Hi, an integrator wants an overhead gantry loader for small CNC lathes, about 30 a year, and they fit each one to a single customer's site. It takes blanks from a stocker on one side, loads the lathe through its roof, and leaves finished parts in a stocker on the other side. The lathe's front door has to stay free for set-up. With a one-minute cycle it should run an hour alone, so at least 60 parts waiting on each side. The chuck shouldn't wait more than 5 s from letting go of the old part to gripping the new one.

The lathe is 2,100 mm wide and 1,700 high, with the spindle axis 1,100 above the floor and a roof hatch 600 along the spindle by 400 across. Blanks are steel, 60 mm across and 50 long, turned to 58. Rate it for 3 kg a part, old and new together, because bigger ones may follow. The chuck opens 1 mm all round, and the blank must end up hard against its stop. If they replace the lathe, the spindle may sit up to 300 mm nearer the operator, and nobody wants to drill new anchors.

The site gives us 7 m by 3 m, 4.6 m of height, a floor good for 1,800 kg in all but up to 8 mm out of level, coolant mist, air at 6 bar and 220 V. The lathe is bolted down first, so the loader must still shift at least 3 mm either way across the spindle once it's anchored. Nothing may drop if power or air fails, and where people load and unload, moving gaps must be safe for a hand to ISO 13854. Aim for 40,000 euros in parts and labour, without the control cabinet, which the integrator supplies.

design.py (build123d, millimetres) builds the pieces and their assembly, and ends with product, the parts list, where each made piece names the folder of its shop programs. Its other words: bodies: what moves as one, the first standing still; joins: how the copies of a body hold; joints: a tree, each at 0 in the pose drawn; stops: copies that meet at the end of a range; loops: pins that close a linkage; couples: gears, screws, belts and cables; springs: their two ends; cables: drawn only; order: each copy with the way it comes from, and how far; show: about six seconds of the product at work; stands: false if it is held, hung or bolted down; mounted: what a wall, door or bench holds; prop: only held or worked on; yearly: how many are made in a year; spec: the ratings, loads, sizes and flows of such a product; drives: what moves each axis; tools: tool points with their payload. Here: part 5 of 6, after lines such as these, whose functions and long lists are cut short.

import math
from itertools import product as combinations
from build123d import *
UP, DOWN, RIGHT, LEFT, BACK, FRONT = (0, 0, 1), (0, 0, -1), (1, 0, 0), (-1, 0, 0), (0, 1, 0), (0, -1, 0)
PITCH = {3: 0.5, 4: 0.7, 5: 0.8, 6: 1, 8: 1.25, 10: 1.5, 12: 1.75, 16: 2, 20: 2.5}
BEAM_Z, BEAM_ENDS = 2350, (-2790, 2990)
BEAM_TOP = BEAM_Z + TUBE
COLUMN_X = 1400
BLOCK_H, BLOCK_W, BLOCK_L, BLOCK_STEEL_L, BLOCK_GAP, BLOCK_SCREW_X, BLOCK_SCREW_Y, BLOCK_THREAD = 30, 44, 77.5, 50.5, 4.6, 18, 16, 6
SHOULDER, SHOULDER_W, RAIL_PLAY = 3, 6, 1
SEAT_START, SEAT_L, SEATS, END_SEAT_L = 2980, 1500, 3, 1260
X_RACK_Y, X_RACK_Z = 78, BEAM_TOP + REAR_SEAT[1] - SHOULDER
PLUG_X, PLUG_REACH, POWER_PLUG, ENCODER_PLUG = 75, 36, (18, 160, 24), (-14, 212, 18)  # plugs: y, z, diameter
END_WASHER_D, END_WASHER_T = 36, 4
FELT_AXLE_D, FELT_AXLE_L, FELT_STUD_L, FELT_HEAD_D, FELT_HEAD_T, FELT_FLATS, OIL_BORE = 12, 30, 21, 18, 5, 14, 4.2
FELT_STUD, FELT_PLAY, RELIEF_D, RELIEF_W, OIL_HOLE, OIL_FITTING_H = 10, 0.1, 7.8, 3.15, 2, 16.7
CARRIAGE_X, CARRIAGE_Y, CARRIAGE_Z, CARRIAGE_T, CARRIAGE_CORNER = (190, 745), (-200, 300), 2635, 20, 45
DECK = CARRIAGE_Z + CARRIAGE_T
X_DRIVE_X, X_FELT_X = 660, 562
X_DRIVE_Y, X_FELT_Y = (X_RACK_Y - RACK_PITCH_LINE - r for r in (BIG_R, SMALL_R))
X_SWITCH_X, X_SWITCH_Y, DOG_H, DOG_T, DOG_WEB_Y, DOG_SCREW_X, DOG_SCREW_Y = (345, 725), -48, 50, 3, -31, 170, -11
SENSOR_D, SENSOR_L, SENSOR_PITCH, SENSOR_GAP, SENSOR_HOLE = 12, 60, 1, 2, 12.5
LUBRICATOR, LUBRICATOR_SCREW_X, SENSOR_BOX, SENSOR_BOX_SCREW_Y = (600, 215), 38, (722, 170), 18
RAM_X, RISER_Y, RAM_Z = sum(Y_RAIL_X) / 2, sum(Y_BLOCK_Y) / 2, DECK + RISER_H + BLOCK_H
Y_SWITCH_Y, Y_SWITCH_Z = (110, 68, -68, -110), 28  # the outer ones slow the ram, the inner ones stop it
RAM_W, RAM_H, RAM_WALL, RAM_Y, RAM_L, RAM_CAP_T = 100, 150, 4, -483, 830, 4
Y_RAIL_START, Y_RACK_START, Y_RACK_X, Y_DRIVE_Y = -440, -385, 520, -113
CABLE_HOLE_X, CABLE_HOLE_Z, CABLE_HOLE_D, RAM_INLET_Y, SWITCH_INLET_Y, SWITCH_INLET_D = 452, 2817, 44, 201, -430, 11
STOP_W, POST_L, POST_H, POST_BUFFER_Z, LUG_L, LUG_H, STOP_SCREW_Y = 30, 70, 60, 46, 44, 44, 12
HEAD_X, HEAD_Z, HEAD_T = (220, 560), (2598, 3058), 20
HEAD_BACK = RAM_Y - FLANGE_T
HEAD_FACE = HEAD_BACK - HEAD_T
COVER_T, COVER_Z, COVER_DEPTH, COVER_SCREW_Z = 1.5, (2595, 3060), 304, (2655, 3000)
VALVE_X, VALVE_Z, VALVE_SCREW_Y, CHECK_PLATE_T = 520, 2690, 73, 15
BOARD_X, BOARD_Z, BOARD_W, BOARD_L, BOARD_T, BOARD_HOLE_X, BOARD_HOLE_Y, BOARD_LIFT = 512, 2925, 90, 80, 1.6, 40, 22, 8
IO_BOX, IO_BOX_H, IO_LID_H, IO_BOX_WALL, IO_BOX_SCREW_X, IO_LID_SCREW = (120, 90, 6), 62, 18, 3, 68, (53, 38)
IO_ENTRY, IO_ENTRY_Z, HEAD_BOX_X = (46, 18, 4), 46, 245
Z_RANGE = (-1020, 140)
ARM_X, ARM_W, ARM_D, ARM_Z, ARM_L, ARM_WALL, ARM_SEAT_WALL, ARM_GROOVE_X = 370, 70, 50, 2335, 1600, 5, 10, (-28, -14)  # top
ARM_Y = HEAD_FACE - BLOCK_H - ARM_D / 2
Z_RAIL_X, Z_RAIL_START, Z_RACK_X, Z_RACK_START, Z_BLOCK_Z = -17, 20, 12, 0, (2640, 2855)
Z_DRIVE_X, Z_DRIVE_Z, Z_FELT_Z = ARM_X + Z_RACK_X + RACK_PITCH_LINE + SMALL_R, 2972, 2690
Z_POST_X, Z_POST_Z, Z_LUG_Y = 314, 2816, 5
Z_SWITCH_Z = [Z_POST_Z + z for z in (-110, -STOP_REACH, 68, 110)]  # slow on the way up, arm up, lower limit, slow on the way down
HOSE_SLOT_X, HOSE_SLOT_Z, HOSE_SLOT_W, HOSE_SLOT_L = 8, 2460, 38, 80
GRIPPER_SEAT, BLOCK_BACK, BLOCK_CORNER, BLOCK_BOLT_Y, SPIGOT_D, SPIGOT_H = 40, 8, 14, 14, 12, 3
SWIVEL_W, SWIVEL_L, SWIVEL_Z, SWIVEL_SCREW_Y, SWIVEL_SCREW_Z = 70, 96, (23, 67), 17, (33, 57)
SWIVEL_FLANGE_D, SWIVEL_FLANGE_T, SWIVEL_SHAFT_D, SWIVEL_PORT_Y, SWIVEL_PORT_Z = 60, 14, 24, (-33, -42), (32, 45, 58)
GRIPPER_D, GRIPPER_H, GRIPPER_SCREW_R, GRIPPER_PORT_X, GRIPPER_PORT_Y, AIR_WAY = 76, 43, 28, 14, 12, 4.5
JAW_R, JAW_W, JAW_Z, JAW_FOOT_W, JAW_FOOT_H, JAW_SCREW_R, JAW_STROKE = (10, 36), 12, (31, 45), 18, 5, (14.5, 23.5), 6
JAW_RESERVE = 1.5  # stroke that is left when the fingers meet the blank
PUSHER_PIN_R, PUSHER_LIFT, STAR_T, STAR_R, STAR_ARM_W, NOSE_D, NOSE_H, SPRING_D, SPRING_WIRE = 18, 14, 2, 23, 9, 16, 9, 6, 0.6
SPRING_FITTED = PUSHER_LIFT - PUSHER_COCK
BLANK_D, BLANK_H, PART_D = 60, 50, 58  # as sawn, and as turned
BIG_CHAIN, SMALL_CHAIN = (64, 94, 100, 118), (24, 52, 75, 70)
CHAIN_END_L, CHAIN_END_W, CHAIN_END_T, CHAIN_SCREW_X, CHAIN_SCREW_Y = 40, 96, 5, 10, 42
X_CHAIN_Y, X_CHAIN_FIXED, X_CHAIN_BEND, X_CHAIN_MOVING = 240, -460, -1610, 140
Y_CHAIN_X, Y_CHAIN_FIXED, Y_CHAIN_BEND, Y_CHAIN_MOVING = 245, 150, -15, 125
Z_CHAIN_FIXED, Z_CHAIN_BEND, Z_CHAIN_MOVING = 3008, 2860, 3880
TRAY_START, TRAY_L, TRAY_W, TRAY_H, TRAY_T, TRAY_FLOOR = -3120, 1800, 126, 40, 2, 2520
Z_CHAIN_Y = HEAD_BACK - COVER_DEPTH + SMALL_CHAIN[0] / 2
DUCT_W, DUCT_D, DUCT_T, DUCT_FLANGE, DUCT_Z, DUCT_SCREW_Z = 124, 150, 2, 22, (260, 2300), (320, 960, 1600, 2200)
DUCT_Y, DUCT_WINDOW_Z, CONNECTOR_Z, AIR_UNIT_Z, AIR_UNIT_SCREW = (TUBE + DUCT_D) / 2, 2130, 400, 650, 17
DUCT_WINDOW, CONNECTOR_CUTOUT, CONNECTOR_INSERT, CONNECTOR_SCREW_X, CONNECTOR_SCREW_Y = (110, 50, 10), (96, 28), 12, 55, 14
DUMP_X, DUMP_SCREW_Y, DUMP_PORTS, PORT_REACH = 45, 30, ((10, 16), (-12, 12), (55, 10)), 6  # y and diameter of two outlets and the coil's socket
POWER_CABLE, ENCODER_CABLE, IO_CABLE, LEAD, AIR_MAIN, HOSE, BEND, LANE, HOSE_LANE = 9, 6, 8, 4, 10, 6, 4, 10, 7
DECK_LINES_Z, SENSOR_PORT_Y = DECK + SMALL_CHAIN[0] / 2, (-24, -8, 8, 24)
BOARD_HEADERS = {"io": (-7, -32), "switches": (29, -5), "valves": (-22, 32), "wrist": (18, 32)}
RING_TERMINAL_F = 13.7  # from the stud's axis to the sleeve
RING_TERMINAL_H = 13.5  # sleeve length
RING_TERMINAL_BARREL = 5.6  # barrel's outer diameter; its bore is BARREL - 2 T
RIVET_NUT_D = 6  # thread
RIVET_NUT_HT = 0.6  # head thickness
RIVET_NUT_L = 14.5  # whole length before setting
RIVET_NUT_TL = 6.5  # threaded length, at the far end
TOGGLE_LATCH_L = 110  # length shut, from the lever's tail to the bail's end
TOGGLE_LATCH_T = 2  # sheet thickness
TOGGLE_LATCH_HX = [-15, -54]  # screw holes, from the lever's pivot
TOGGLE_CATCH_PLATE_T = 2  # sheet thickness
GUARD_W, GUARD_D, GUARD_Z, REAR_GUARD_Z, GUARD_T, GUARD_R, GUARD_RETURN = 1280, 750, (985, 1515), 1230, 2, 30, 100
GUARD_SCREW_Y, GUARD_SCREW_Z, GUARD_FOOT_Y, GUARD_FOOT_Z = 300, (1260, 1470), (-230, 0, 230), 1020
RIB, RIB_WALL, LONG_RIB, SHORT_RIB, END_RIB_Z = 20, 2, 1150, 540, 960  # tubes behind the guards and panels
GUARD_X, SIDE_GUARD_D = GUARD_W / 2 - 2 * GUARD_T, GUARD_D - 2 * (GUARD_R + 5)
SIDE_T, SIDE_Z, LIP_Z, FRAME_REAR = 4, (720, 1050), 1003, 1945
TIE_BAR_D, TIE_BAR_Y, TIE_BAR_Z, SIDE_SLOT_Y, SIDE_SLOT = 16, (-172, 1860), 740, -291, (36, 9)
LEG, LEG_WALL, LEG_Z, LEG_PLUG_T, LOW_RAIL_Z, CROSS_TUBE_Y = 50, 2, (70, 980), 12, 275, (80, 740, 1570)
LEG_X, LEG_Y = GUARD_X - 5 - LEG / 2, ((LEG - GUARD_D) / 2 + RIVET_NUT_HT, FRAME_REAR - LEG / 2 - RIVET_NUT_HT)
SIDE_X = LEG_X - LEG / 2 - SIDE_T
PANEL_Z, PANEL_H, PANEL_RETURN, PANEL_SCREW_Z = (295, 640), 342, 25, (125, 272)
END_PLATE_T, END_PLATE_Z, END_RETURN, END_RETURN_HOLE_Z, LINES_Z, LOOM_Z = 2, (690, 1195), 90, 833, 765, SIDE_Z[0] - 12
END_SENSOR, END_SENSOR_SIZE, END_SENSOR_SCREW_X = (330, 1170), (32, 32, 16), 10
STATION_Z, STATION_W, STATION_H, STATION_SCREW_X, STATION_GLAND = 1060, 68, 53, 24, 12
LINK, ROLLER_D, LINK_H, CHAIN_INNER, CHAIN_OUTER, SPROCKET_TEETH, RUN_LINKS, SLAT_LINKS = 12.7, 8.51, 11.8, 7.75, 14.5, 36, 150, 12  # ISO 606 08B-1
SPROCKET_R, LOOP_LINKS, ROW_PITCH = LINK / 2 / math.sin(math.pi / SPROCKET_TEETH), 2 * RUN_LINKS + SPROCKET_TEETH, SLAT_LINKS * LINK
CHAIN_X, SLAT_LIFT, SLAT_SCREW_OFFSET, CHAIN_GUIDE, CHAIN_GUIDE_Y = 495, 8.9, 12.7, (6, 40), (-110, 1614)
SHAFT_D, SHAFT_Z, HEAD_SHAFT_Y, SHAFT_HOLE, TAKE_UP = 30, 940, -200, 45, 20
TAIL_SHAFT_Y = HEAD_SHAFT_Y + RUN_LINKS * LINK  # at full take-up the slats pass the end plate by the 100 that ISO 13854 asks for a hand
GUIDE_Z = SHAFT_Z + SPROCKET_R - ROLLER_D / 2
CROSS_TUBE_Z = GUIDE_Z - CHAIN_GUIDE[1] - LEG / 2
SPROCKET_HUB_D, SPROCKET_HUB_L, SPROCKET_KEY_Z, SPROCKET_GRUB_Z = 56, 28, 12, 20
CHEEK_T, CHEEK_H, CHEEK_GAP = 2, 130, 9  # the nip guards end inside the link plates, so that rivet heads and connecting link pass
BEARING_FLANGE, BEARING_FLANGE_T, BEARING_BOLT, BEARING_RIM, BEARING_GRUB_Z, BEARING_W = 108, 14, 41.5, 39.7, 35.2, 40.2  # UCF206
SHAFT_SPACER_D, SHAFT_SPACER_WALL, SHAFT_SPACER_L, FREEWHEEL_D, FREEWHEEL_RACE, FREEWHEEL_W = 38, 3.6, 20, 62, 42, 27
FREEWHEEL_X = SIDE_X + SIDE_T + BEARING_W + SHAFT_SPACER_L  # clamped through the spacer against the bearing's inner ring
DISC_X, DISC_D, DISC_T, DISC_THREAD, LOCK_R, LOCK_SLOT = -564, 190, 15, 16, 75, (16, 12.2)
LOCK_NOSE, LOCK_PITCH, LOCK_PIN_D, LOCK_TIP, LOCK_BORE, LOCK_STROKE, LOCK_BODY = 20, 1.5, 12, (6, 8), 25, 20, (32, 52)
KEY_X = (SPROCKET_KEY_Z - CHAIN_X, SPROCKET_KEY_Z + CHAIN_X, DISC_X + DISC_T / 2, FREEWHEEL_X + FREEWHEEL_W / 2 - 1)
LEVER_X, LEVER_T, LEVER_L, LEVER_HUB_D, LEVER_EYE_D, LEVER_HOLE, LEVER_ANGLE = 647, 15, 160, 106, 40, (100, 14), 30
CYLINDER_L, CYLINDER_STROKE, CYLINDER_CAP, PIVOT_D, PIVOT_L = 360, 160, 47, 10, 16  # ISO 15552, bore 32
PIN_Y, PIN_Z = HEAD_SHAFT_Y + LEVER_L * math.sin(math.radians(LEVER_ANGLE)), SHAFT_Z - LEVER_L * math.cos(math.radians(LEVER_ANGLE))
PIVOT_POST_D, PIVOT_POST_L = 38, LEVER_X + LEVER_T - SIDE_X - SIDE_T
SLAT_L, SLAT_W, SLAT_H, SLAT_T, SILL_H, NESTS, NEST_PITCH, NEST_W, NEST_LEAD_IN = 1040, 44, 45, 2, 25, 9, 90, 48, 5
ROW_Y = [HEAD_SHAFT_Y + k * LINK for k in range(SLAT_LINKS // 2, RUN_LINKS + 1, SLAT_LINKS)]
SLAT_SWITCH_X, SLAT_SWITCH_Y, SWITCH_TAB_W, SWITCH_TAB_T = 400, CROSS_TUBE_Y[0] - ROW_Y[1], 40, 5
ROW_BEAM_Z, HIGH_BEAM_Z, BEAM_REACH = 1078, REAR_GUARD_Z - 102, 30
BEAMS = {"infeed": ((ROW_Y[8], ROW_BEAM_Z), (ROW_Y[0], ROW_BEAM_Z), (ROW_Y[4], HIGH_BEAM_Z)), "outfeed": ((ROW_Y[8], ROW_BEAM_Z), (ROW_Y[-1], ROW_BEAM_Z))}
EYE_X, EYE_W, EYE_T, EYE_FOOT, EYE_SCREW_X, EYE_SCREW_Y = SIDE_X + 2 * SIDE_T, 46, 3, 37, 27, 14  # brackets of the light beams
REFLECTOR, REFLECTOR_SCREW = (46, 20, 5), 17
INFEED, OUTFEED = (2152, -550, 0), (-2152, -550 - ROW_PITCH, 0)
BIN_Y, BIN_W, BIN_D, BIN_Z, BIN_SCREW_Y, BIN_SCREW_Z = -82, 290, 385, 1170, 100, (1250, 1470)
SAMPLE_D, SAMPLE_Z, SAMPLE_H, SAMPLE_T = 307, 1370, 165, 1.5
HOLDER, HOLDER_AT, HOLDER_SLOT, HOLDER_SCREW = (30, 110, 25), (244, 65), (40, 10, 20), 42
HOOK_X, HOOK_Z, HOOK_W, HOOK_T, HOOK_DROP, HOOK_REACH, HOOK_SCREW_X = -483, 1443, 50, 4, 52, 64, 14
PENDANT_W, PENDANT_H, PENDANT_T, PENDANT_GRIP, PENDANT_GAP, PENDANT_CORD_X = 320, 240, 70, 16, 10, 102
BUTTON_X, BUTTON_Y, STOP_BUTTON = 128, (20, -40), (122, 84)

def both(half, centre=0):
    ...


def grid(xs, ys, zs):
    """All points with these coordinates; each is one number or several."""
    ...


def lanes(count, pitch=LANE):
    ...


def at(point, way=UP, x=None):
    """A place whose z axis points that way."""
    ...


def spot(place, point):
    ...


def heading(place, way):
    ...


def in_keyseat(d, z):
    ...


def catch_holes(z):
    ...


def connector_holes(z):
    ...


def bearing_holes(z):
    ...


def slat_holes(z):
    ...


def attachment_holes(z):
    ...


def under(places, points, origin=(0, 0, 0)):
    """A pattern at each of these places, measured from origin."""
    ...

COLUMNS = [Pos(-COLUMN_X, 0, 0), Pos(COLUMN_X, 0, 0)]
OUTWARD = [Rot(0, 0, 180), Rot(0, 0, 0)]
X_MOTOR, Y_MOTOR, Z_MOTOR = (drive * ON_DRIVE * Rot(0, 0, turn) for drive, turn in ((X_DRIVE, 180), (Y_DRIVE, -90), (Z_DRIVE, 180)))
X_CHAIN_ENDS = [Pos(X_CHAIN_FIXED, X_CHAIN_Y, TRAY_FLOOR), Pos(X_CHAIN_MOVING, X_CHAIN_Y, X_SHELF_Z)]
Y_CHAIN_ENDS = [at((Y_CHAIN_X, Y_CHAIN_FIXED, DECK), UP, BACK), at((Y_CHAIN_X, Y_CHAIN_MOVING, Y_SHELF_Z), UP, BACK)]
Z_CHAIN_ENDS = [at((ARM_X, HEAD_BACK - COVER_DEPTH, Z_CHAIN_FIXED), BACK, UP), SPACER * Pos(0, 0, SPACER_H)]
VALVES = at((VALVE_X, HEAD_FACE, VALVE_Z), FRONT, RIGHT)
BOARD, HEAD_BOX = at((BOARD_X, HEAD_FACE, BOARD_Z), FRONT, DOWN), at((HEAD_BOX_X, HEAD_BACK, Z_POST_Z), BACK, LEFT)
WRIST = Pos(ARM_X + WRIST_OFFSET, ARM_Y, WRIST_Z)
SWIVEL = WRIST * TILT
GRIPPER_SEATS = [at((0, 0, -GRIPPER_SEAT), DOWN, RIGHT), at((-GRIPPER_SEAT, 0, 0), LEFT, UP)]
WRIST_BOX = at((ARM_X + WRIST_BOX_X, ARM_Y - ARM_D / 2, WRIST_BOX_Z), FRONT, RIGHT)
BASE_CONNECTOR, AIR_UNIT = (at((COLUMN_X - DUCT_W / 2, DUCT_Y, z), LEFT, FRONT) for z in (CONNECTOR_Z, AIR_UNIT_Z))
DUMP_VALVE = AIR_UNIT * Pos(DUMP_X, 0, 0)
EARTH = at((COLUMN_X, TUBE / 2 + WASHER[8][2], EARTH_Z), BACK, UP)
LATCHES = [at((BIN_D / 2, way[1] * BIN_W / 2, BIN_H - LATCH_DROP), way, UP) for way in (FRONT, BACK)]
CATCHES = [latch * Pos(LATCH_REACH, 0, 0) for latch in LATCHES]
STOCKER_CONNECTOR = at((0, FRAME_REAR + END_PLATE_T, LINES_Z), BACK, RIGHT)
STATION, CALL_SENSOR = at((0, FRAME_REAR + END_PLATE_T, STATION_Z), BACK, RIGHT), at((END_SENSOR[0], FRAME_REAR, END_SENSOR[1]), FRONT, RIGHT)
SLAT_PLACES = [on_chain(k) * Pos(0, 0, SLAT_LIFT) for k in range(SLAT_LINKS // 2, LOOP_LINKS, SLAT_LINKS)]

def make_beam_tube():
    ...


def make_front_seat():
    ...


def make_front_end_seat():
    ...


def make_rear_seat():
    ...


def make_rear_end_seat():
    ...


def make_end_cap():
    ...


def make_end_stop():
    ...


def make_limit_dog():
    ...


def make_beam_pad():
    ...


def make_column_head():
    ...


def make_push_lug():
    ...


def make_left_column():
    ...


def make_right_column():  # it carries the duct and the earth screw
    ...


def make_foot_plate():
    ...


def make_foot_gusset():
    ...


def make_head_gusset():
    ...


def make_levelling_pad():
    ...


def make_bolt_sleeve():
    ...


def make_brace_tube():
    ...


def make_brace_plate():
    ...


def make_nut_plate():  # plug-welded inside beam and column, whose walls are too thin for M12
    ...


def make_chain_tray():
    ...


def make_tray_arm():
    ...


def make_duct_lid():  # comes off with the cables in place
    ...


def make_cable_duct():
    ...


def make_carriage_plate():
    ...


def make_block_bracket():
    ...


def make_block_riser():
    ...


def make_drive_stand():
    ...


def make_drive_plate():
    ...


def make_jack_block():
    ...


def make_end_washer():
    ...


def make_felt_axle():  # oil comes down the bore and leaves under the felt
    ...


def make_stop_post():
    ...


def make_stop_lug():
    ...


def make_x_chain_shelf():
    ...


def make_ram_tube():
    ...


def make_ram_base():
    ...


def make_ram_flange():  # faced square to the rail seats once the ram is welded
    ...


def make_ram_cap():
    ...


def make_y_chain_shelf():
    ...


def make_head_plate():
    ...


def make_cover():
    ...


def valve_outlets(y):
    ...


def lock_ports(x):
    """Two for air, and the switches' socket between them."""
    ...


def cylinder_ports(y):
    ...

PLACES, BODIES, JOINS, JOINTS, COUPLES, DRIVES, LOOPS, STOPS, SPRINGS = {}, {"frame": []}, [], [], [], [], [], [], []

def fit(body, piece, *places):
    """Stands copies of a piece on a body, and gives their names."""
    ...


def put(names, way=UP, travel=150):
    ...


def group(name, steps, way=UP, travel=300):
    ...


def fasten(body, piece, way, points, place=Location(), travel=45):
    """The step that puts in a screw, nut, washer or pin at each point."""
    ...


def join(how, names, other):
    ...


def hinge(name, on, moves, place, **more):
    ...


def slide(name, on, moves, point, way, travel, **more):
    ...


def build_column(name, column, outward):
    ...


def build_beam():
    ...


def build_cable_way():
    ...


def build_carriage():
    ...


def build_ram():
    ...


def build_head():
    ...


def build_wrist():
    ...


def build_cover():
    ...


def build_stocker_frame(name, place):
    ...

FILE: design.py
def build_stocker_bed(name, place):
    """Cross tubes, chain guides and nip guards are one weldment, screwed in between the side plates."""
    tubes = fit("frame", "Cross tube", *(place * at(p, RIGHT, BACK) for p in grid(LEG_PLUG_T - SIDE_X, CROSS_TUBE_Y, CROSS_TUBE_Z)))
    guides, bed = fit("frame", "Chain guide", *(place * Pos(x, 0, GUIDE_Z) for x in both(CHAIN_X))), [put(tubes)]
    for way, (tube, y) in combinations((LEFT, RIGHT), zip(tubes, CROSS_TUBE_Y)):
        bed.append(put(join("weld", fit("frame", "Tube plug", place * at((way[0] * (SIDE_X - LEG_PLUG_T), y, CROSS_TUBE_Z), way, BACK)), [tube]), way))
    for guide in guides:
        join("weld", tubes, [guide])
    cheeks = fit("frame", "Nip guard", *(place * at((x + gap, TAIL_SHAFT_Y, SHAFT_Z), RIGHT, BACK) for x in both(CHAIN_X) for gap in (-CHEEK_GAP - CHEEK_T, CHEEK_GAP)))
    tab = place * at((SLAT_SWITCH_X, CROSS_TUBE_Y[0], CROSS_TUBE_Z + LEG / 2), UP, LEFT)
    reach = CHAIN_GUIDE[1] + ROLLER_D / 2 + SLAT_LIFT - SENSOR_GAP
    bed += [put(guides), put(join("weld", cheeks, tubes[-1:]), BACK), put(join("weld", fit("frame", "Switch tab", tab), tubes))]
    steps = [put(fit("frame", "Tie bar", *(place * at(p, RIGHT) for p in grid(0, TIE_BAR_Y, TIE_BAR_Z))), DOWN, 50), *group(f"{name} bed", bed)]
    for way in (LEFT, RIGHT):
        x = way[0] * (SIDE_X + SIDE_T)
        steps += [fasten("frame", "Cap screw M8x20", way, grid(x, TIE_BAR_Y, TIE_BAR_Z), place, 120),
                  fasten("frame", "Cap screw M10x20", way, grid(x, CROSS_TUBE_Y, CROSS_TUBE_Z), place, 120)]
    return steps + panel_sensor("Proximity switch", tab * at((0, SLAT_SWITCH_Y, reach), DOWN), reach - SWITCH_TAB_T, SWITCH_TAB_T)


def build_stocker_shaft(body, place, y, inward):
    """inward: the way to the lathe, where the shaft's long end lies. The head shaft carries the index disc."""
    axis, head = place * at((0, y, SHAFT_Z), inward, UP), y == HEAD_SHAFT_Y
    units = [place * at((way[0] * (SIDE_X + SIDE_T), y, SHAFT_Z), way, (0, way[0], 0)) for way in (LEFT, RIGHT)]
    shaft, wheels = fit(body, "Stocker shaft", axis), fit(body, "Sprocket", *(axis * Pos(0, 0, z) for z in both(CHAIN_X)))
    disc = fit(body, "Index disc", axis * Pos(0, 0, DISC_X)) if head else []
    keys = fit(body, "Shaft key", *(axis * in_keyseat(SHAFT_D, z) for z in KEY_X[:len(wheels + disc)]))
    steps = [*(fasten("frame", "Hexagon bolt M10x30", DOWN, bearing_holes(-SIDE_T), unit) for unit in units),
             put(wheels + disc, FRONT if head else BACK, 100), *group(body, [put(shaft), put(keys)], inward, 1400),
             fasten(body, "Set screw M6x6", BACK, grid(0, SHAFT_D / 2 + 6, both(CHAIN_X, SPROCKET_GRUB_Z)), axis)]
    if head:
        steps.append(fasten(body, "Set screw M8x8", BACK, [(0, SHAFT_D / 2 + 8, DISC_X + DISC_T / 2)], axis, 90))
    for unit in units:
        insert = unit * Rot(0, 0, 180)
        steps += [put(fit("frame", "Bearing housing", unit) + fit(body, "Bearing insert", insert), heading(unit, UP)),
                  fasten(body, "Set screw M6x6", BACK, [(0, SHAFT_D / 2 + 6, BEARING_GRUB_Z)], insert, 15),
                  fasten("frame", "Nut M10", UP, bearing_holes(BEARING_FLANGE_T), unit)]
    return steps, axis, wheels


def lock_place(place, inward):
    return place * at((-inward[0] * (SIDE_X + SIDE_T), HEAD_SHAFT_Y, SHAFT_Z - LOCK_R), (-inward[0], 0, 0), DOWN)


def build_index_lock(name, place, inward):
    """A pin through the side plate sets the index disc after each stroke, and holds it both ways."""
    seat, pin = lock_place(place, inward), f"{name} lock"
    unit, out = fit("frame", "Lock cylinder", seat) + fit(pin, "Lock pin", seat), heading(seat, UP)
    slide(pin, "frame", pin, seat.position, out, (0, LOCK_STROKE))
    DRIVES.append({"joint": pin, "by": unit, "rated": 225, "peak": 295, "speed": 100})
    return [put(fit("frame", "Thin nut M20x1.5", seat * at((0, 0, -SIDE_T), DOWN)), DOWN, 200), put(unit, out)]


def build_index_drive(name, place, inward, head_axis):
    """A full stroke turns the shaft by one slot of the disc, which is half a row; the freewheel lets the lever return alone.

    The infeed drives as the rod draws in, and brings the blanks to the front; the outfeed drives as it runs out.
    """
    head, arm, barrel, rod = (f"{name} {part}" for part in ("head shaft", "lever", "cylinder", "index"))
    lever = fit(arm, "Index lever", place * at((inward[0] * LEVER_X, HEAD_SHAFT_Y, SHAFT_Z), inward, (0, PIN_Y - HEAD_SHAFT_Y, PIN_Z - SHAFT_Z)))
    seat, unlocked = head_axis * Pos(0, 0, FREEWHEEL_X), {f"{name} lock": LOCK_STROKE}
    freewheel = fit(head, "Freewheel", seat) + join("press", fit(arm, "Freewheel ring", seat), lever)
    post, pin = (place * at((inward[0] * (LEVER_X + LEVER_T), y, PIN_Z), inward) for y in (PIN_Y + CYLINDER_L, PIN_Y))
    cylinder = at(spot(post, (0, 0, PIVOT_L / 2)), RIGHT, FRONT)
    actuator = fit(barrel, "Index cylinder", cylinder) + fit(rod, "Index rod", cylinder)
    hinge(f"{name} freewheel", head, arm, seat * Pos(0, 0, FREEWHEEL_W / 2), range=(0, 360), holds_by=freewheel, after={**unlocked, rod: 0})
    hinge(barrel, "frame", barrel, cylinder)
    slide(rod, barrel, rod, cylinder.position, FRONT, (0, CYLINDER_STROKE), after={**unlocked, f"{name} freewheel": 0})
    LOOPS.append({"between": [rod, arm], "at": spot(pin, (0, 0, PIVOT_L / 2)), "axis": RIGHT})
    DRIVES.append({"joint": rod, "by": actuator, "rated": 415, "peak": 483, "speed": 160})
    return [fasten(head, "Shaft spacer", UP, [(0, 0, -SHAFT_SPACER_L)], seat, 80),
            put(fit(head, "Shaft key", head_axis * in_keyseat(SHAFT_D, KEY_X[-1])), UP, 20),
            *group(arm, [put(lever), put(freewheel, inward)], inward),
            fasten(head, "End washer", UP, [(0, 0, FREEWHEEL_W)], seat), fasten(head, "Cap screw M8x20", UP, [(0, 0, FREEWHEEL_W + END_WASHER_T)], seat),
            fasten("frame", "Cylinder post", UP, [(0, 0, -PIVOT_POST_L)], post, 150), fasten("frame", "Cap screw M10x20", DOWN, [(0, 0, -PIVOT_POST_L - SIDE_T)], post),
            put(actuator, inward), put(fit("frame", "Shoulder screw 10x16", post) + fit(arm, "Shoulder screw 10x16", pin), inward)]


def build_light_beam(place, y, z):
    right, left = (place * Pos(0, y, SIDE_Z[1]) * Rot(0, 0, turn) * Pos(EYE_X, 0, 0) for turn in (0, 180))
    mirror = left * at((0, 0, z - SIDE_Z[1]), LEFT, BACK)
    return [put(fit("frame", "Low bracket" if z == ROW_BEAM_Z else "High bracket", right, left)),
            fasten("frame", "Button screw M4x8", UP, under([right, left], grid(EYE_SCREW_X, both(EYE_SCREW_Y), EYE_T))),
            *panel_sensor("Part sensor", right * at((-BEAM_REACH, 0, z - SIDE_Z[1]), RIGHT), BEAM_REACH, EYE_T),
            put(fit("frame", "Reflector", mirror), RIGHT, 40), fasten("frame", "Button screw M4x8", UP, grid(both(REFLECTOR_SCREW), 0, REFLECTOR[2]), mirror)]


def ribbed(piece, place, way, rib, *rib_places):
    """A sheet with tubes stitch-welded behind it."""
    sheet = fit("frame", piece, place)
    ribs = [put(join("weld", fit("frame", rib, place * p), sheet), heading(place * p, RIGHT)) for p in rib_places]
    return group(f"{piece} {len(PLACES[piece])} with ribs".lower(), [put(sheet), *ribs], way, 150)


def long_ribs(y, heights):
    return [at(p, RIGHT, BACK) for p in grid(-LONG_RIB / 2, y + RIB / 2, heights)]


def build_stocker(name, place, inward):
    head, tail = f"{name} head shaft", f"{name} tail shaft"
    steps = build_stocker_frame(name, place)
    head_steps, head_axis, head_wheels = build_stocker_shaft(head, place, HEAD_SHAFT_Y, inward)
    tail_steps, tail_axis, tail_wheels = build_stocker_shaft(tail, place, TAIL_SHAFT_Y, inward)
    hinge(head, "frame", head, head_axis)
    hinge(tail, "frame", tail, tail_axis)
    loop = place * Pos(0, HEAD_SHAFT_Y, SHAFT_Z)
    chains = fit("frame", "Roller chain", *(loop * Pos(x * inward[0], 0, 0) for x in both(CHAIN_X)))
    COUPLES.extend({"follows": tail, "drive": head, "between": [t, h], "belt": chain} for t, h, chain in zip(tail_wheels, head_wheels, chains))
    steps += [*head_steps, *tail_steps, *build_index_lock(name, place, inward), *build_index_drive(name, place, inward, head_axis), {"put": chains, "in_place": "wound"}]
    for slat in (loop * p for p in SLAT_PLACES):
        steps += [put(fit("frame", "Slat", slat), heading(slat, UP), 60), fasten("frame", "Button screw M4x6", UP, slat_holes(SLAT_T), slat)]
    steps += [step for y, z in BEAMS[name] if y < GUARD_D / 2 for step in build_light_beam(place, y, z)]

    for way in (LEFT, RIGHT):
        x = way[0] * (GUARD_X + GUARD_T)
        rib = at(((GUARD_T - way[0] * (GUARD_T + RIB)) / 2, -SHORT_RIB / 2, GUARD_Z[1] - RIB / 2), BACK, (-way[0], 0, 0))
        steps += [*ribbed("Side guard", place * Pos(x - GUARD_T * (x > 0), 0, 0), UP, "Short rib", rib),
                  fasten("frame", "Button screw M6x12", way, grid(x, GUARD_FOOT_Y, GUARD_FOOT_Z), place)]
    front, rear = (place * Rot(0, 0, turn) * Pos(0, -GUARD_D / 2, 0) for turn in (0, 180))
    for piece, face, way, low in (("Front guard", front, FRONT, GUARD_Z[0]), ("Rear guard", rear, BACK, REAR_GUARD_Z)):
        steps += ribbed(piece, face, way, "Long rib", *long_ribs(GUARD_T, (low + RIB / 2, GUARD_Z[1] - RIB / 2)))
    for way in (LEFT, RIGHT):
        steps += [fasten("frame", "Button screw M6x10", way, grid(way[0] * GUARD_W / 2, both(GUARD_SCREW_Y), GUARD_SCREW_Z), place),
                  fasten("frame", "Nut M6", way, grid(-way[0] * GUARD_X, both(GUARD_SCREW_Y), GUARD_SCREW_Z), place)]
    steps += [step for y, z in BEAMS[name] if y > GUARD_D / 2 for step in build_light_beam(place, y, z)]
    upper = [PANEL_Z[1] + z for z in PANEL_SCREW_Z]
    for z in PANEL_Z:
        steps += ribbed("Lower panel", front * Pos(0, 0, z), FRONT, "Long rib", *long_ribs(0, PANEL_H / 2))
    return [*steps, fasten("frame", "Cap screw M6x16", FRONT, grid(both(LEG_X), -GUARD_T, [low + z for low in PANEL_Z for z in PANEL_SCREW_Z]), front),
            *ribbed("End plate", place * Pos(0, FRAME_REAR, 0), BACK, "Long rib", *long_ribs(END_PLATE_T, END_RIB_Z)),
            fasten("frame", "Cap screw M6x16", BACK, grid(both(LEG_X), FRAME_REAR + END_PLATE_T, upper), place),
            put(fit("frame", "Connector", place * STOCKER_CONNECTOR), BACK),
            fasten("frame", "Button screw M5x10", DOWN, connector_holes(-END_PLATE_T), place * STOCKER_CONNECTOR),
            put(fit("frame", "Stop station", place * STATION) + fit("frame", "Station button", place * STATION * Pos(0, 0, STATION_H)), BACK),
            fasten("frame", "Button screw M4x8", DOWN, grid(both(STATION_SCREW_X), 0, -END_PLATE_T), place * STATION),
            put(fit("frame", "End sensor", place * CALL_SENSOR), FRONT, 40),  # the operator calls the next rows with a hand before it
            fasten("frame", "Button screw M4x8", DOWN, grid(both(END_SENSOR_SCREW_X), 0, -END_PLATE_T), place * CALL_SENSOR)]


def panel_sensor(piece, place, reach, wall):
    return [put(fit("frame", piece, place), heading(place, UP), 70),
            fasten("frame", "Thin nut M12x1", UP, [(0, 0, reach + wall)], place), fasten("frame", "Thin nut M12x1", DOWN, [(0, 0, reach)], place)]


def build_bin():
    """The reject bin hangs on the outfeed stocker."""
    wall, screws = Pos(OUTFEED) * Pos(GUARD_X + GUARD_T, BIN_Y, 0), (both(BIN_SCREW_Y), BIN_SCREW_Z)
    place = wall * Pos(0, 0, BIN_Z)
    back, lid, latches = fit("frame", "Bin back", place), [put(fit("frame", "Bin lid", place))], []
    box = [put(back), put(join("weld", fit("frame", "Reject bin", place), back), FRONT)]
    for seat in (place * catch for catch in CATCHES):
        lid += [put(fit("frame", "Catch plate", seat), heading(seat, UP)), fasten("frame", "Button screw M5x10", UP, catch_holes(TOGGLE_CATCH_PLATE_T), seat),
                fasten("frame", "Nut M5", DOWN, catch_holes(-GUARD_T), seat)]
    for seat in (place * latch for latch in LATCHES):
        unit = fit("frame", "Latch base", seat) + fit("frame", "Latch lever", seat) + fit("frame", "Latch bail", seat)
        way_in = [heading(seat, (0, 0, 11)), heading(seat, (-TOGGLE_LATCH_L, 0, 0))]
        latches += [{"put": unit, "path": [(0, 0, 6), heading(seat, (0, 0, 40))]},
                    *({"put": fit("frame", "Button screw M5x10", seat * Pos(x, 0, TOGGLE_LATCH_T)), "path": way_in} for x in TOGGLE_LATCH_HX),
                    fasten("frame", "Nut M5", DOWN, grid(TOGGLE_LATCH_HX, 0, -GUARD_T), seat)]
    return [*group("bin", box, RIGHT), fasten("frame", "Button screw M6x10", LEFT, grid(-GUARD_T, *screws), wall),
            fasten("frame", "Nut M6", RIGHT, grid(GUARD_T, *screws), wall), *group("lid", lid), *latches]


def build_sample_tray():
    """It hangs on the infeed stocker, opposite the reject bin."""
    wall, screws = Pos(INFEED) * Pos(-GUARD_X - GUARD_T, BIN_Y, 0), (both(BIN_SCREW_Y), BIN_SCREW_Z[1])
    place = wall * Pos(0, 0, SAMPLE_Z)
    trough, holder = fit("frame", "Sample tray", place), place * at((-HOLDER_AT[0], -BIN_W / 2, HOLDER_AT[1]), FRONT, RIGHT)
    walls = fit("frame", "Tray wall", *(place * Pos(0, y, 0) for y in (-BIN_W / 2, BIN_W / 2 - SAMPLE_T)))
    tray = [put(trough), put(join("weld", walls, trough), UP, 200), put(fit("frame", "Gun holder", holder), FRONT),
            fasten("frame", "Cap screw M5x25", UP, grid(0, both(HOLDER_SCREW), HOLDER[2] - 8), holder),
            fasten("frame", "Nut M5", DOWN, grid(0, both(HOLDER_SCREW), -SAMPLE_T), holder)]
    return [*group("sample tray", tray, LEFT), fasten("frame", "Button screw M6x10", RIGHT, grid(GUARD_T, *screws), wall),
            fasten("frame", "Nut M6", LEFT, grid(-SAMPLE_T, *screws), wall)]


def build_fittings():
    """The pendant and a row of blanks on the infeed stocker."""
    hook = fit("frame", "Pendant hook", HOOK)
    pendant = (join("rests", fit("frame", "Pendant", PENDANT), hook) + fit("frame", "Screen bed", PENDANT) + fit("frame", "Pendant screen", PENDANT)
               + fit("frame", "Stop button", PENDANT * Pos(*STOP_BUTTON, PENDANT_T))
               + fit("frame", "Start button", *(PENDANT * Pos(x, BUTTON_Y[0], PENDANT_T) for x in both(BUTTON_X))))
    nests = Pos(INFEED) * Pos(0, HEAD_SHAFT_Y, SHAFT_Z) * SLAT_PLACES[2]
    blanks = fasten("frame", "Blank", UP, grid(lanes(NESTS, NEST_PITCH), 0, SILL_H), nests)
    join("rests", blanks["put"], ["Slat-3"])
    return [put(hook, FRONT), fasten("frame", "Button screw M6x12", FRONT, grid(both(HOOK_SCREW_X), -HOOK_T, 0), HOOK),
            fasten("frame", "Nut M6", BACK, grid(both(HOOK_SCREW_X), GUARD_T, 0), HOOK),
            {"put": pendant, "path": [(0, 0, 20), (0, -120, 0)]}, blanks]


X_RACK = at((SEAT_START, X_RACK_Y, X_RACK_Z), UP, LEFT)
Y_RACK = at((Y_RACK_X, Y_RACK_START, RAM_Z), DOWN, BACK)
Z_RACK = at((ARM_X + Z_RACK_X, ARM_Y + ARM_D / 2, ARM_Z + Z_RACK_START), BACK, UP)
X_BEND = at((X_CHAIN_BEND, X_CHAIN_Y, TRAY_FLOOR + BIG_CHAIN[0] / 2 + BIG_CHAIN[2]), UP, LEFT)

Y_BEND = at((Y_CHAIN_X, Y_CHAIN_BEND, DECK + SMALL_CHAIN[0] / 2 + SMALL_CHAIN[2]), UP, FRONT)
Z_BEND = at((ARM_X, Z_CHAIN_Y + SMALL_CHAIN[2], Z_CHAIN_BEND), BACK, DOWN)
PLUGS = {axis: [motor * Pos(PLUG_X, y, z) * Rot(turn, 0, 0) for y, z, _ in (POWER_PLUG, ENCODER_PLUG)]
         for axis, motor, turn in (("X", X_MOTOR, 180), ("Y", Y_MOTOR, 90), ("Z", Z_MOTOR, 0))}
X_SWITCH_FACE, Z_SWITCH_FACE = BEAM_TOP + DOG_H + SENSOR_GAP, ARM_Y + Z_LUG_Y + STOP_W / 2 + SENSOR_GAP
HOOK = Pos(INFEED) * Pos(HOOK_X, -GUARD_D / 2, HOOK_Z)
PENDANT = HOOK * at((0, -PENDANT_GAP, -HOOK_DROP - PENDANT_GRIP - PENDANT_H / 2), FRONT, RIGHT)

ORDER = [*build_column("Left column", COLUMNS[0], OUTWARD[0]), *build_column("Right column", COLUMNS[1], OUTWARD[1]), *build_beam(),
         *build_carriage(), *build_cable_way(), *build_ram(), *build_head(), *build_wrist(), *build_cover(),
         *build_stocker("infeed", Pos(INFEED), LEFT), *build_stocker("outfeed", Pos(OUTFEED), RIGHT), *build_bin(), *build_sample_tray(), *build_fittings()]


# ---------------------------------------------------------------- cables, hoses and oil lines

def to(**coordinates):
    return coordinates


def run(body, radius, start, *moves):
    """Points and headings along a line with round corners; a move is a point, or to() the coordinates that change."""
    corners = [Vector(start)]
    for move in moves:
        corners.append(Vector(*(move.get(k, v) for k, v in zip("xyz", corners[-1]))) if isinstance(move, dict) else Vector(move))
    ways = [(b - a).normalized() for a, b in zip(corners, corners[1:])]
    marks = [(corners[0], ways[0])]
    for corner, a, b in zip(corners[1:], ways, ways[1:]):
        reach = radius * math.tan(math.radians(a.get_angle(b)) / 2)
        marks += [(corner - a * reach, a), (corner + b * reach, b)]
    marks.append((corners[-1], ways[-1]))
    return [[body, tuple(p), tuple(w)] for k, (p, w) in enumerate(marks) if k == 0 or (p - marks[k - 1][0]).length > 0.01]


def cable(d, finish, *parts):
    CABLES.append({"d": d, "finish": finish, "through": [mark for part in parts for mark in part]})


def in_chain(axis, lane, lift=0):
    """From the fixed end of an energy chain round its bend to the moving end; lane: across the chain, lift: outward."""
    fixed, moving, bend, ends, chain, across = CHAIN_WAYS[axis]
    place, radius = Pos(Vector(across) * lane) * bend, chain[2] + lift
    first, last = (spot(bend.inverse(), end.position)[0] + CHAIN_END_L / 2 for end in ends)
    marks = [(fixed, place * Pos(first, 0, -radius)), *((f"{axis} chain", place * Rot(0, -turn, 0) * Pos(0, 0, -radius)) for turn in range(0, 181, 45)),
             (moving, place * Pos(last, 0, radius) * Rot(0, 180, 0))]
    return [[body, tuple(mark.position), heading(mark, RIGHT)] for body, mark in marks]


def from_base(d, lane, *onward, lead=None):
    """Up the duct, under the beam, along the tray and through the X chain, then on over the carriage."""
    y = DUCT_Y + lane
    lead = lead or [(COLUMN_X - DUCT_W / 2 + CONNECTOR_INSERT, y, CONNECTOR_Z), to(x=COLUMN_X + 20)]
    tray_end, floor = TRAY_START + 2 * TRAY_L, TRAY_FLOOR + BIG_CHAIN[0] / 2
    return (run("frame", BEND * d, *lead, to(z=DUCT_WINDOW_Z), to(x=COLUMN_X - 400), (tray_end + 80, X_CHAIN_Y + lane, BEAM_Z - 20), to(z=floor), to(x=tray_end))
            + in_chain("X", lane) + run("carriage", BEND * d, (X_CHAIN_MOVING, X_CHAIN_Y + lane, floor + 2 * BIG_CHAIN[2]), *onward))


def to_ram(d, x_lane, y_lane, *onward, lead=None, bend=None):
    x = Y_CHAIN_X + y_lane
    return (from_base(d, x_lane, to(x=x), to(z=DECK_LINES_Z), to(y=Y_CHAIN_FIXED), lead=lead)
            + in_chain("Y", y_lane) + run("ram", bend or BEND * d, (x, Y_CHAIN_MOVING, CABLE_HOLE_Z), *onward))


def to_wrist(lane, inside, outside, start, *moves):
    """Through the Z chain, down inside the arm and out of its slot; inside: its x and y there."""
    x, top = ARM_X + lane, ARM_Z + ARM_L + 25
    slant = (inside[1] - outside[0][1]) / 2
    return (run("ram", BEND * HOSE, start, *moves, to(x=x), to(z=COVER_Z[1] - 8), to(y=Z_CHAIN_Y), to(z=Z_CHAIN_FIXED)) + in_chain("Z", lane)
            + run("arm", BEND * HOSE, (x, Z_CHAIN_Y + 2 * SMALL_CHAIN[2], Z_CHAIN_MOVING), to(z=top), to(y=inside[1]), to(z=top - 100), to(x=inside[0], z=top - 200),
                  to(z=HOSE_SLOT_Z + slant), to(y=outside[0][1], z=HOSE_SLOT_Z - slant), to(z=ARM_Z), *outside))


def plug_mouth(axis, k):
    return spot(PLUGS[axis][k], (0, 0, PLUG_REACH))


def header(name):
    """From a header of the board, out through its lane of the box's grommet."""
    (x, y), lane, wall = BOARD_HEADERS[name], dict(zip(BOARD_HEADERS, lanes(len(BOARD_HEADERS))))[name], IO_BOX[0] / 2
    return under([BOARD], [(x, y, BOARD_LIFT + BOARD_T), (x, y, IO_ENTRY_Z), *[(wall - 14, lane, IO_ENTRY_Z)] * (y != lane), (wall + 8, lane, IO_ENTRY_Z)])


def lay_motor_cables():
    finish = "black rubber"
    for k, (d, y_finish) in enumerate(((POWER_CABLE, "#d9642a rubber"), (ENCODER_CABLE, "grey rubber"))):
        shift, x_mouth, y_mouth, z_mouth = LANE * k, *(Vector(plug_mouth(axis, k)) for axis in "XYZ")
        cable(d, finish, from_base(d, 3 * LANE + shift, to(x=Y_CHAIN_X + 40), to(z=DECK_LINES_Z - 3), to(x=x_mouth.X), to(z=DECK + 175), to(y=x_mouth.Y), x_mouth))
        cable(d, y_finish, from_base(d, shift, to(x=Y_CHAIN_X + 72 - shift), to(z=DECK_LINES_Z), to(y=y_mouth.Y), to(z=y_mouth.Z), y_mouth))
        cable(d, finish, to_ram(d, shift - 2 * LANE, -LANE - shift, to(y=RAM_INLET_Y + 15), to(x=z_mouth.X - 50, z=z_mouth.Z - 30), (z_mouth.X, 0, z_mouth.Z), z_mouth, bend=55))


def lay_carriage_lines():
    box_x, box_y = SENSOR_BOX
    ports = [(box_x - 19, box_y + y, DECK + 8) for y in SENSOR_PORT_Y]
    cable(ENCODER_CABLE, "grey rubber", from_base(ENCODER_CABLE, 2 * LANE, to(x=Y_CHAIN_X + 40), to(z=DECK_LINES_Z - 3), to(x=box_x), to(y=box_y + 35)))
    bend, tail = BEND * LEAD, RAM_X - STOP_W / 2 - SENSOR_GAP - SENSOR_L
    left, right = grid(X_SWITCH_X, X_SWITCH_Y, X_SWITCH_FACE + SENSOR_L)  # two switches share each port by a twin lead
    cable(LEAD, "grey rubber", run("carriage", bend, left, to(z=DECK + 45), to(y=90), to(y=ports[0][1], z=DECK + 8), ports[0]))
    cable(LEAD, "grey rubber", run("carriage", bend, right, to(z=DECK + 35), to(y=85), (box_x - 52, 110, DECK + 8), to(y=ports[0][1]), ports[0]))
    for k, y in enumerate(Y_SWITCH_Y):
        port = ports[1 + k // 2]
        cable(LEAD, "grey rubber", run("carriage", bend, (tail, RISER_Y + y, DECK + Y_SWITCH_Z), to(x=tail - 17 - LEAD * k), to(y=port[1], z=DECK + 8), port))
    oil_x, oil_y = LUBRICATOR
    cable(LEAD, "grey rubber", run("carriage", bend, (oil_x + 45, *ports[3][1:]), ports[3]))
    cable(LEAD, "white plastic", run("carriage", 45, (oil_x + 45, oil_y, DECK + 8), to(x=oil_x + 95), to(z=DECK + 135), to(x=X_FELT_X, y=120), to(y=X_FELT_Y),
                                     to(z=CARRIAGE_Z + FELT_STUD_L + OIL_FITTING_H)))
    cable(LEAD, "white plastic", run("carriage", bend, (oil_x - 45, oil_y - 27, DECK + 8), to(x=tail), to(z=DECK + 50), to(x=Y_CHAIN_X), to(z=DECK_LINES_Z), to(y=Y_CHAIN_FIXED)),
          in_chain("Y", 0), run("ram", bend, (Y_CHAIN_X, Y_CHAIN_MOVING, CABLE_HOLE_Z), to(y=Y_CHAIN_MOVING + 45), to(x=RAM_X - RAM_W / 2 - 5, z=CABLE_HOLE_Z + 55),
                                to(y=Y_CHAIN_MOVING - 60), to(y=RAM_Y + 24, z=RAM_Z + 60), to(x=RAM_X - 75, z=RAM_Z), to(z=Z_FELT_Z), to(x=Z_DRIVE_X),
                                to(y=HEAD_FACE + FELT_STUD_L + OIL_FITTING_H)))


def lay_head_lines():
    supply, (io, switches, valves, wrist) = Vector(spot(VALVES, (-39, 40, 35))), map(header, BOARD_HEADERS)
    from_valve = [spot(DUMP_VALVE, (0, DUMP_PORTS[0][0], -PORT_REACH)), to(x=COLUMN_X - 10), to(z=AIR_UNIT_Z + 250), to(y=DUCT_Y - 4 * LANE, z=AIR_UNIT_Z + 550)]
    cable(AIR_MAIN, "black plastic", to_ram(AIR_MAIN, -4 * LANE, 2 * LANE, to(y=RAM_INLET_Y - 7), to(x=CABLE_HOLE_X - 13), to(y=supply.Y), to(z=supply.Z), supply, lead=from_valve))
    cable(IO_CABLE, "grey rubber", to_ram(IO_CABLE, -3 * LANE, LANE, to(y=RAM_INLET_Y + 7), to(x=CABLE_HOLE_X - 3), to(y=io[-1][1]), to(x=io[-1][0]), *io[::-1], bend=3 * IO_CABLE))
    cable(5, "grey rubber", run("ram", BEND * 5, *valves, to(z=CABLE_HOLE_Z + 25), to(y=HEAD_FACE - 20, z=CABLE_HOLE_Z - 20), to(z=VALVE_Z + 60)))
    for z, port in zip(Z_SWITCH_Z, under([HEAD_BOX], grid(-19, SENSOR_PORT_Y, 8))):
        cable(LEAD, "grey rubber", run("ram", BEND * LEAD, (Z_POST_X, Z_SWITCH_FACE + SENSOR_L, z), to(y=HEAD_BACK + 35), Vector(port) + (20, 0, 0), port))
    cable(ENCODER_CABLE, "grey rubber", run("ram", BEND * ENCODER_CABLE, spot(HEAD_BOX, (0, 35, 12)), to(z=Z_POST_Z + 60), to(y=SWITCH_INLET_Y), to(x=RAM_X - 100, z=CABLE_HOLE_Z),
                                            to(x=RAM_X - 30), to(x=CABLE_HOLE_X + 4, z=CABLE_HOLE_Z - 12), to(y=switches[-1][1]), to(x=switches[-1][0]), *switches[::-1]))
    rising_y, box_top = Z_CHAIN_Y + 2 * BEND * HOSE, Vector(spot(WRIST_BOX, (0, 35, 12)))
    cable(HOSE, "black rubber", to_wrist(-3 * HOSE_LANE, (ARM_X - 5, ARM_Y - 14), [tuple(box_top + (0, 0, 40)), box_top], *wrist, to(z=CABLE_HOLE_Z), to(y=rising_y + 20), to(z=BOARD_Z)))
    ports = sorted(grid(-SWIVEL_W / 2 - 5, SWIVEL_PORT_Y, SWIVEL_PORT_Z), key=lambda port: port[2])
    for k, (outlet, (x, y, z)) in enumerate(zip(under([VALVES], valve_outlets(66)), ports)):
        knee = spot(SWIVEL, (x - 25, y, z))
        cable(HOSE, "black plastic", to_wrist((k - 2) * HOSE_LANE, (knee[0], knee[1] + 37), [knee, spot(SWIVEL, (x, y, z))],
                                              outlet, to(z=outlet[2] + 26), to(y=rising_y), to(z=Z_CHAIN_BEND + 40 + k * HOSE_LANE)))
    for y, z in zip(SENSOR_PORT_Y, (33, 45, 57)):  # a pair of switches each: the swivel's, and those of both grippers
        port, socket = Vector(spot(WRIST_BOX, (-19, y, 8))), Vector(spot(SWIVEL, (-20, -SWIVEL_L / 2, z)))
        cable(3, "black rubber", run("arm", BEND * 3, port, to(x=port.X - 14), to(y=socket.Y - 14), to(x=socket.X, z=socket.Z), socket))
    for seat, side in zip(GRIPPER_SEATS, (-1, 1)):  # from each gripper's switches to the feed-through in the flange
        start, socket = spot(WRIST * Pos(0, side * GRIPPER_D / 2, 0) * seat, (0, 0, 12)), Vector(spot(SWIVEL, (0, side * SWIVEL_FLANGE_D / 2, BLOCK_BACK + SWIVEL_FLANGE_T / 2)))
        cable(3, "black rubber", run("wrist", BEND * 3, start, to(y=start[1] + side * 13), to(x=socket.X, z=socket.Z), socket))


def stocker_contact(lane, tier=0):
    return lane, FRAME_REAR + END_PLATE_T - CONNECTOR_INSERT, LINES_Z + (0.5 - tier) * LANE


def stocker_loom(name, place, side, y):
    """From y along the lower edge of a side plate, and across to the next free contact of the stocker's connector."""
    tier, k = divmod(LOOMS.count((name, side)), 4)
    LOOMS.append((name, side))
    x, z, turn, contact = side * (SIDE_X - 6 - LANE * k), LOOM_Z - LANE * tier, FRAME_REAR - 130 - LANE * k, stocker_contact(side * (4.2 - k) * LANE, tier)
    return under([place], [(x, y, z), (x, turn, z), (contact[0], turn, contact[2]), contact])


def lay_stocker_lines(name, place, inward):
    def line(d, side, *points):
        """From a port down to the loom."""
        x, y, _ = points[-1]
        return run("frame", BEND * d, *under([place], [*points, (x, y, LOOM_Z)]), *stocker_loom(name, place, side, y + 80))

    for along, reach, _ in cylinder_ports(CYLINDER_CAP / 2 + 15):
        port = (inward[0] * (LEVER_X + LEVER_T + PIVOT_L / 2), PIN_Y + CYLINDER_L - along, PIN_Z - reach)
        cable(HOSE, "black plastic", [[f"{name} cylinder", spot(place, port), DOWN]], line(HOSE, inward[0], port)[1:])
    for port, d in zip(under([lock_place(Location(), inward)], lock_ports(LOCK_BODY[0] / 2 + PORT_REACH)), (HOSE, LEAD, HOSE)):
        cable(d, "black plastic" if d == HOSE else "grey rubber", line(d, -inward[0], port))
    tail = EYE_X - BEAM_REACH + SENSOR_L
    for y, z in BEAMS[name]:  # along the ledge, and down clear of guard and shafts
        drop, x = max(y - 160, GUARD_D / 2 + 20), tail + BEND * LEAD
        cable(LEAD, "grey rubber", line(LEAD, 1, (tail, y, z), (x, y, z), (x, drop + LEAD * (y > 0), z)))
    tail = SHAFT_Z + SPROCKET_R + SLAT_LIFT - SENSOR_GAP - SENSOR_L
    cable(LEAD, "grey rubber", line(LEAD, 1, (SLAT_SWITCH_X, ROW_Y[1], tail), (SLAT_SWITCH_X, ROW_Y[1], SHAFT_Z), (SIDE_X - 6, ROW_Y[1], SHAFT_Z)))
    y = FRAME_REAR - 30
    (x, wall, z), gland = spot(CALL_SENSOR, (0, -END_SENSOR_SIZE[1] / 2 - PORT_REACH, END_SENSOR_SIZE[2] / 2)), spot(STATION, (0, 0, -PORT_REACH))
    for points, lane in (([(x, wall, z), (x, wall, LINES_Z + 80), (LEAD, y, LINES_Z + 60)], LEAD), ([gland, (0, y, STATION_Z)], -LEAD)):
        contact = stocker_contact(lane)
        cable(LEAD, "grey rubber", run("frame", BEND * LEAD, *under([place], [*points, (lane, y, contact[2]), contact])))


def lay_pendant_cord():
    gland, corner = Vector(spot(PENDANT, (PENDANT_CORD_X, -PENDANT_H / 2 - 55, PENDANT_T / 2))), INFEED[0] - GUARD_W / 2
    cable(AIR_MAIN, "black rubber", run("frame", 45, gland, to(z=gland.Z - 90), to(x=corner + 70, z=LOOM_Z + 70), to(x=corner - 32, z=LOOM_Z), to(y=gland.Y + 150),
                                        *stocker_loom("infeed", Pos(INFEED), -1, gland.Y + 150 - INFEED[1])))


def lay_earth_wire():
    contact, lug = (COLUMN_X - DUCT_W / 2 + CONNECTOR_INSERT, DUCT_Y - 4 * LANE, CONNECTOR_Z), Vector(spot(EARTH, (RING_TERMINAL_F + RING_TERMINAL_H, 0, RING_TERMINAL_BARREL / 2)))
    cable(LEAD, "#8fb52a plastic", run("frame", 3 * LEAD, contact, to(x=lug.X), to(y=lug.Y), lug))


def lay_air_unit_lines():
    """To the connector: air for the stockers' valves, and the leads of the dump valve and the pressure switch."""
    ports = [spot(DUMP_VALVE, (0, y, -PORT_REACH)) for y, _ in DUMP_PORTS[1:]] + [spot(AIR_UNIT, (0, 0, -PORT_REACH))]
    insert = COLUMN_X - DUCT_W / 2 + CONNECTOR_INSERT
    for port, lane, d, finish in zip(ports, (-4, -1, 1), (HOSE, LEAD, LEAD), ("black plastic", "grey rubber", "grey rubber")):
        cable(d, finish, run("frame", BEND * d, port, to(x=insert + BEND * d + 2), to(y=DUCT_Y + lane * LANE, z=port[2] - 50), to(z=CONNECTOR_Z + 8), to(x=insert)))


def lay_chain_runs():
    for axis, (*_, (height, inner, _, outer), _) in CHAIN_WAYS.items():
        d = (outer - inner) / 2 - 3
        for lane, lift in combinations(both((inner + d) / 2), lanes((height - 6) // d, d)):
            cable(d, "black plastic", in_chain(axis, lane, lift))


CABLES, LOOMS = [], []
CHAIN_WAYS = {"X": ("frame", "carriage", X_BEND, X_CHAIN_ENDS, BIG_CHAIN, BACK), "Y": ("carriage", "ram", Y_BEND, Y_CHAIN_ENDS, SMALL_CHAIN, RIGHT),
              "Z": ("ram", "arm", Z_BEND, Z_CHAIN_ENDS, SMALL_CHAIN, RIGHT)}
lay_motor_cables()
lay_carriage_lines()
lay_head_lines()
lay_stocker_lines("infeed", Pos(INFEED), LEFT)
lay_stocker_lines("outfeed", Pos(OUTFEED), RIGHT)
lay_pendant_cord()
lay_earth_wire()
lay_air_unit_lines()
lay_chain_runs()


# ---------------------------------------------------------------- assembly and product

def copies(piece, shape):
    return [place * shape for place in PLACES[piece]]


def made(folder, material, finish, threads=None):
    return {"folder": folder, "material": material, "finish": finish, **({"threads": threads} if threads else {})}


def bought(name, material, finish, grams, threads=None):
    return {"bought": name, "material": material, "finish": finish, "grams": grams, **({"threads": threads} if threads else {})}


def tapped(way, points, m, depth, pitch=None):
    return [{"male": False, "d": m, "pitch": pitch or PITCH[m], "from": p, "to": tuple(Vector(p) - Vector(way) * depth)} for p in points]


def stud(m, start, end, pitch=None):
    return [{"male": True, "d": m, "pitch": pitch or PITCH[m], "from": (0, 0, start), "to": (0, 0, end)}]


STEEL, SHEET, FREE_CUTTING, STAINLESS, ALUMINIUM = "mild steel S235", "steel DC01", "free-cutting steel 11SMnPb30", "stainless steel 304", "aluminium 6061-T6"
GREY, YELLOW, BLACK, ZINC, ANODISED = "#c3c7c1 paint", "#f0a500 paint", "blackened steel", "zinc steel", "anodised aluminium"
GUIDE = "profile rail and carriage 20, standard, 17.8 kN, rail cut to length"
SERVO = "AC servo motor, 110 flange, 220 V 750 W, 2.4 N m, 3000 rpm, absolute encoder, with plugs; on Z with a 24 V brake of 4 N m"
GEARBOX = "planetary gearbox, 90 frame, 5:1, 5 arcmin, IP65"
SWIVEL_UNIT = "pneumatic rotary actuator, 180 deg, 4.6 N m, with shock absorbers, two switches, air and signal feed-through"
GRIPPER = "pneumatic three-jaw gripper 64, 6 mm a jaw, 580 N, air cylinder 44 with wedge, grip-keeping spring and two switches"
TEACH_PENDANT = "teach pendant 24 V with touchscreen and two-channel emergency stop"
ENCLOSURE = "enclosure 120 x 90 x 80 with lugs, a knock-out and a gasket in its lid, IP66"
BEARING_UNIT = "four-bolt flange bearing, size 206, shaft 30, bolts 83 apart"
AIR_CYLINDER = "tie-rod air cylinder 32 x 160 with ball eyes at both ends, cushions and flow controls, 483 N at 6 bar"
FREEWHEEL = "sprag freewheel with its own bearing, 30 x 62 x 27, keyed, 138 N m"
INDEX_PLUNGER = "air cylinder 25 x 20 with a guided, tapered index pin 12, nose M20 x 1.5 and two switches, 295 N at 6 bar"
STOP_STATION = "emergency stop station 68 x 68, two positive-break contacts, 24 V, IP66"
TOGGLE_LATCH = "toggle latch 110 x 36, wire bail, zinc steel, 1600 N"
EARTH_TERMINAL = "crimp ring terminal M8, yellow, 4-6 mm2"
RIVET_NUT_THREADS = tapped(UP, [(0, 0, RIVET_NUT_HT - RIVET_NUT_L + RIVET_NUT_TL)], RIVET_NUT_D, RIVET_NUT_TL)
CHAIN_THREADS = [t for p in SLAT_PLACES for t in tapped(heading(p, UP), under([p], attachment_holes(0)), 4, 4)]
CARRIAGE_THREADS = tapped(DOWN, [(X_FELT_X, X_FELT_Y, 0)], 10, CARRIAGE_T) + tapped(DOWN, grid(X_SWITCH_X, X_SWITCH_Y, 0), SENSOR_D, CARRIAGE_T, SENSOR_PITCH)
RISER_THREADS = tapped(RIGHT, grid(BLOCK_W / 2, Y_SWITCH_Y, Y_SWITCH_Z), SENSOR_D, BLOCK_W + SHOULDER_W, SENSOR_PITCH)
HEAD_THREADS = (tapped(FRONT, [(Z_DRIVE_X, 0, Z_FELT_Z - HEAD_Z[0])], 10, HEAD_T)
                + tapped(FRONT, [(Z_POST_X, 0, z - HEAD_Z[0]) for z in Z_SWITCH_Z], SENSOR_D, HEAD_T, SENSOR_PITCH))
GRIP_DEPTH = GRIPPER_SEAT + GRIPPER_H + SPRING_FITTED + STAR_T + NOSE_H + BLANK_H / 2
PICK = (Pos(INFEED) * Pos(0, HEAD_SHAFT_Y, SHAFT_Z) * SLAT_PLACES[1] * Pos(0, 0, SILL_H + BLANK_H / 2 + GRIP_DEPTH)).position - WRIST.position
SPINDLE_Y, SPINDLE_Z = -340, 1100
TRAVEL_Z, JAWS_OPEN = Z_RANGE[1] - 10, JAW_STROKE - JAW_RESERVE  # at that height the arm-up switch frees X

if __name__ == "__main__":
    assembly = Compound(children=[
        *copies("Beam tube", make_beam_tube()),  # Beam tube
        *copies("Front seat", make_front_seat()),  # Front seat
        *copies("Front end seat", make_front_end_seat()),  # Front end seat
        *copies("Rear seat", make_rear_seat()),  # Rear seat
        *copies("Rear end seat", make_rear_end_seat()),  # Rear end seat
        *copies("End cap", make_end_cap()),  # End cap
        *copies("End stop", make_end_stop()),  # End stop
        *copies("Limit dog", make_limit_dog()),  # Limit dog
        *copies("Beam pad", make_beam_pad()),  # Beam pad
        *copies("Left column", make_left_column()),  # Left column
        *copies("Right column", make_right_column()),  # Right column
        *copies("Nut plate", make_nut_plate()),  # Nut plate
        *copies("Column head", make_column_head()),  # Column head
        *copies("Head gusset", make_head_gusset()),  # Head gusset
        *copies("Push lug", make_push_lug()),  # Push lug
        *copies("Foot plate", make_foot_plate()),  # Foot plate
        *copies("Foot gusset", make_foot_gusset()),  # Foot gusset
        *copies("Levelling pad", make_levelling_pad()),  # Levelling pad
        *copies("Bolt sleeve", make_bolt_sleeve()),  # Bolt sleeve
        *copies("Brace tube", make_brace_tube()),  # Brace tube
        *copies("Brace plate", make_brace_plate()),  # Brace plate
        *copies("Chain tray", make_chain_tray()),  # Chain tray
        *copies("Tray arm", make_tray_arm()),  # Tray arm
        *copies("Cable duct", make_cable_duct()),  # Cable duct
        *copies("Duct lid", make_duct_lid()),  # Duct lid
        *copies("Carriage plate", make_carriage_plate()),  # Carriage plate
        *copies("Block bracket", make_block_bracket()),  # Block bracket
        *copies("Block riser", make_block_riser()),  # Block riser
        *copies("Drive stand", make_drive_stand()),  # Drive stand
        *copies("Drive plate", make_drive_plate()),  # Drive plate
        *copies("Jack block", make_jack_block()),  # Jack block
        *copies("End washer", make_end_washer()),  # End washer
        *copies("Felt axle", make_felt_axle()),  # Felt axle
        *copies("Stop post", make_stop_post()),  # Stop post
        *copies("Stop lug", make_stop_lug()),  # Stop lug
        *copies("X chain shelf", make_x_chain_shelf()),  # X chain shelf
        *copies("Ram tube", make_ram_tube()),  # Ram tube
        *copies("Ram base", make_ram_base()),  # Ram base
        *copies("Ram flange", make_ram_flange()),  # Ram flange
        *copies("Ram cap", make_ram_cap()),  # Ram cap
        *copies("Y chain shelf", make_y_chain_shelf()),  # Y chain shelf
        *copies("Head plate", make_head_plate()),  # Head plate
        *copies("Cover", make_cover()),  # Cover
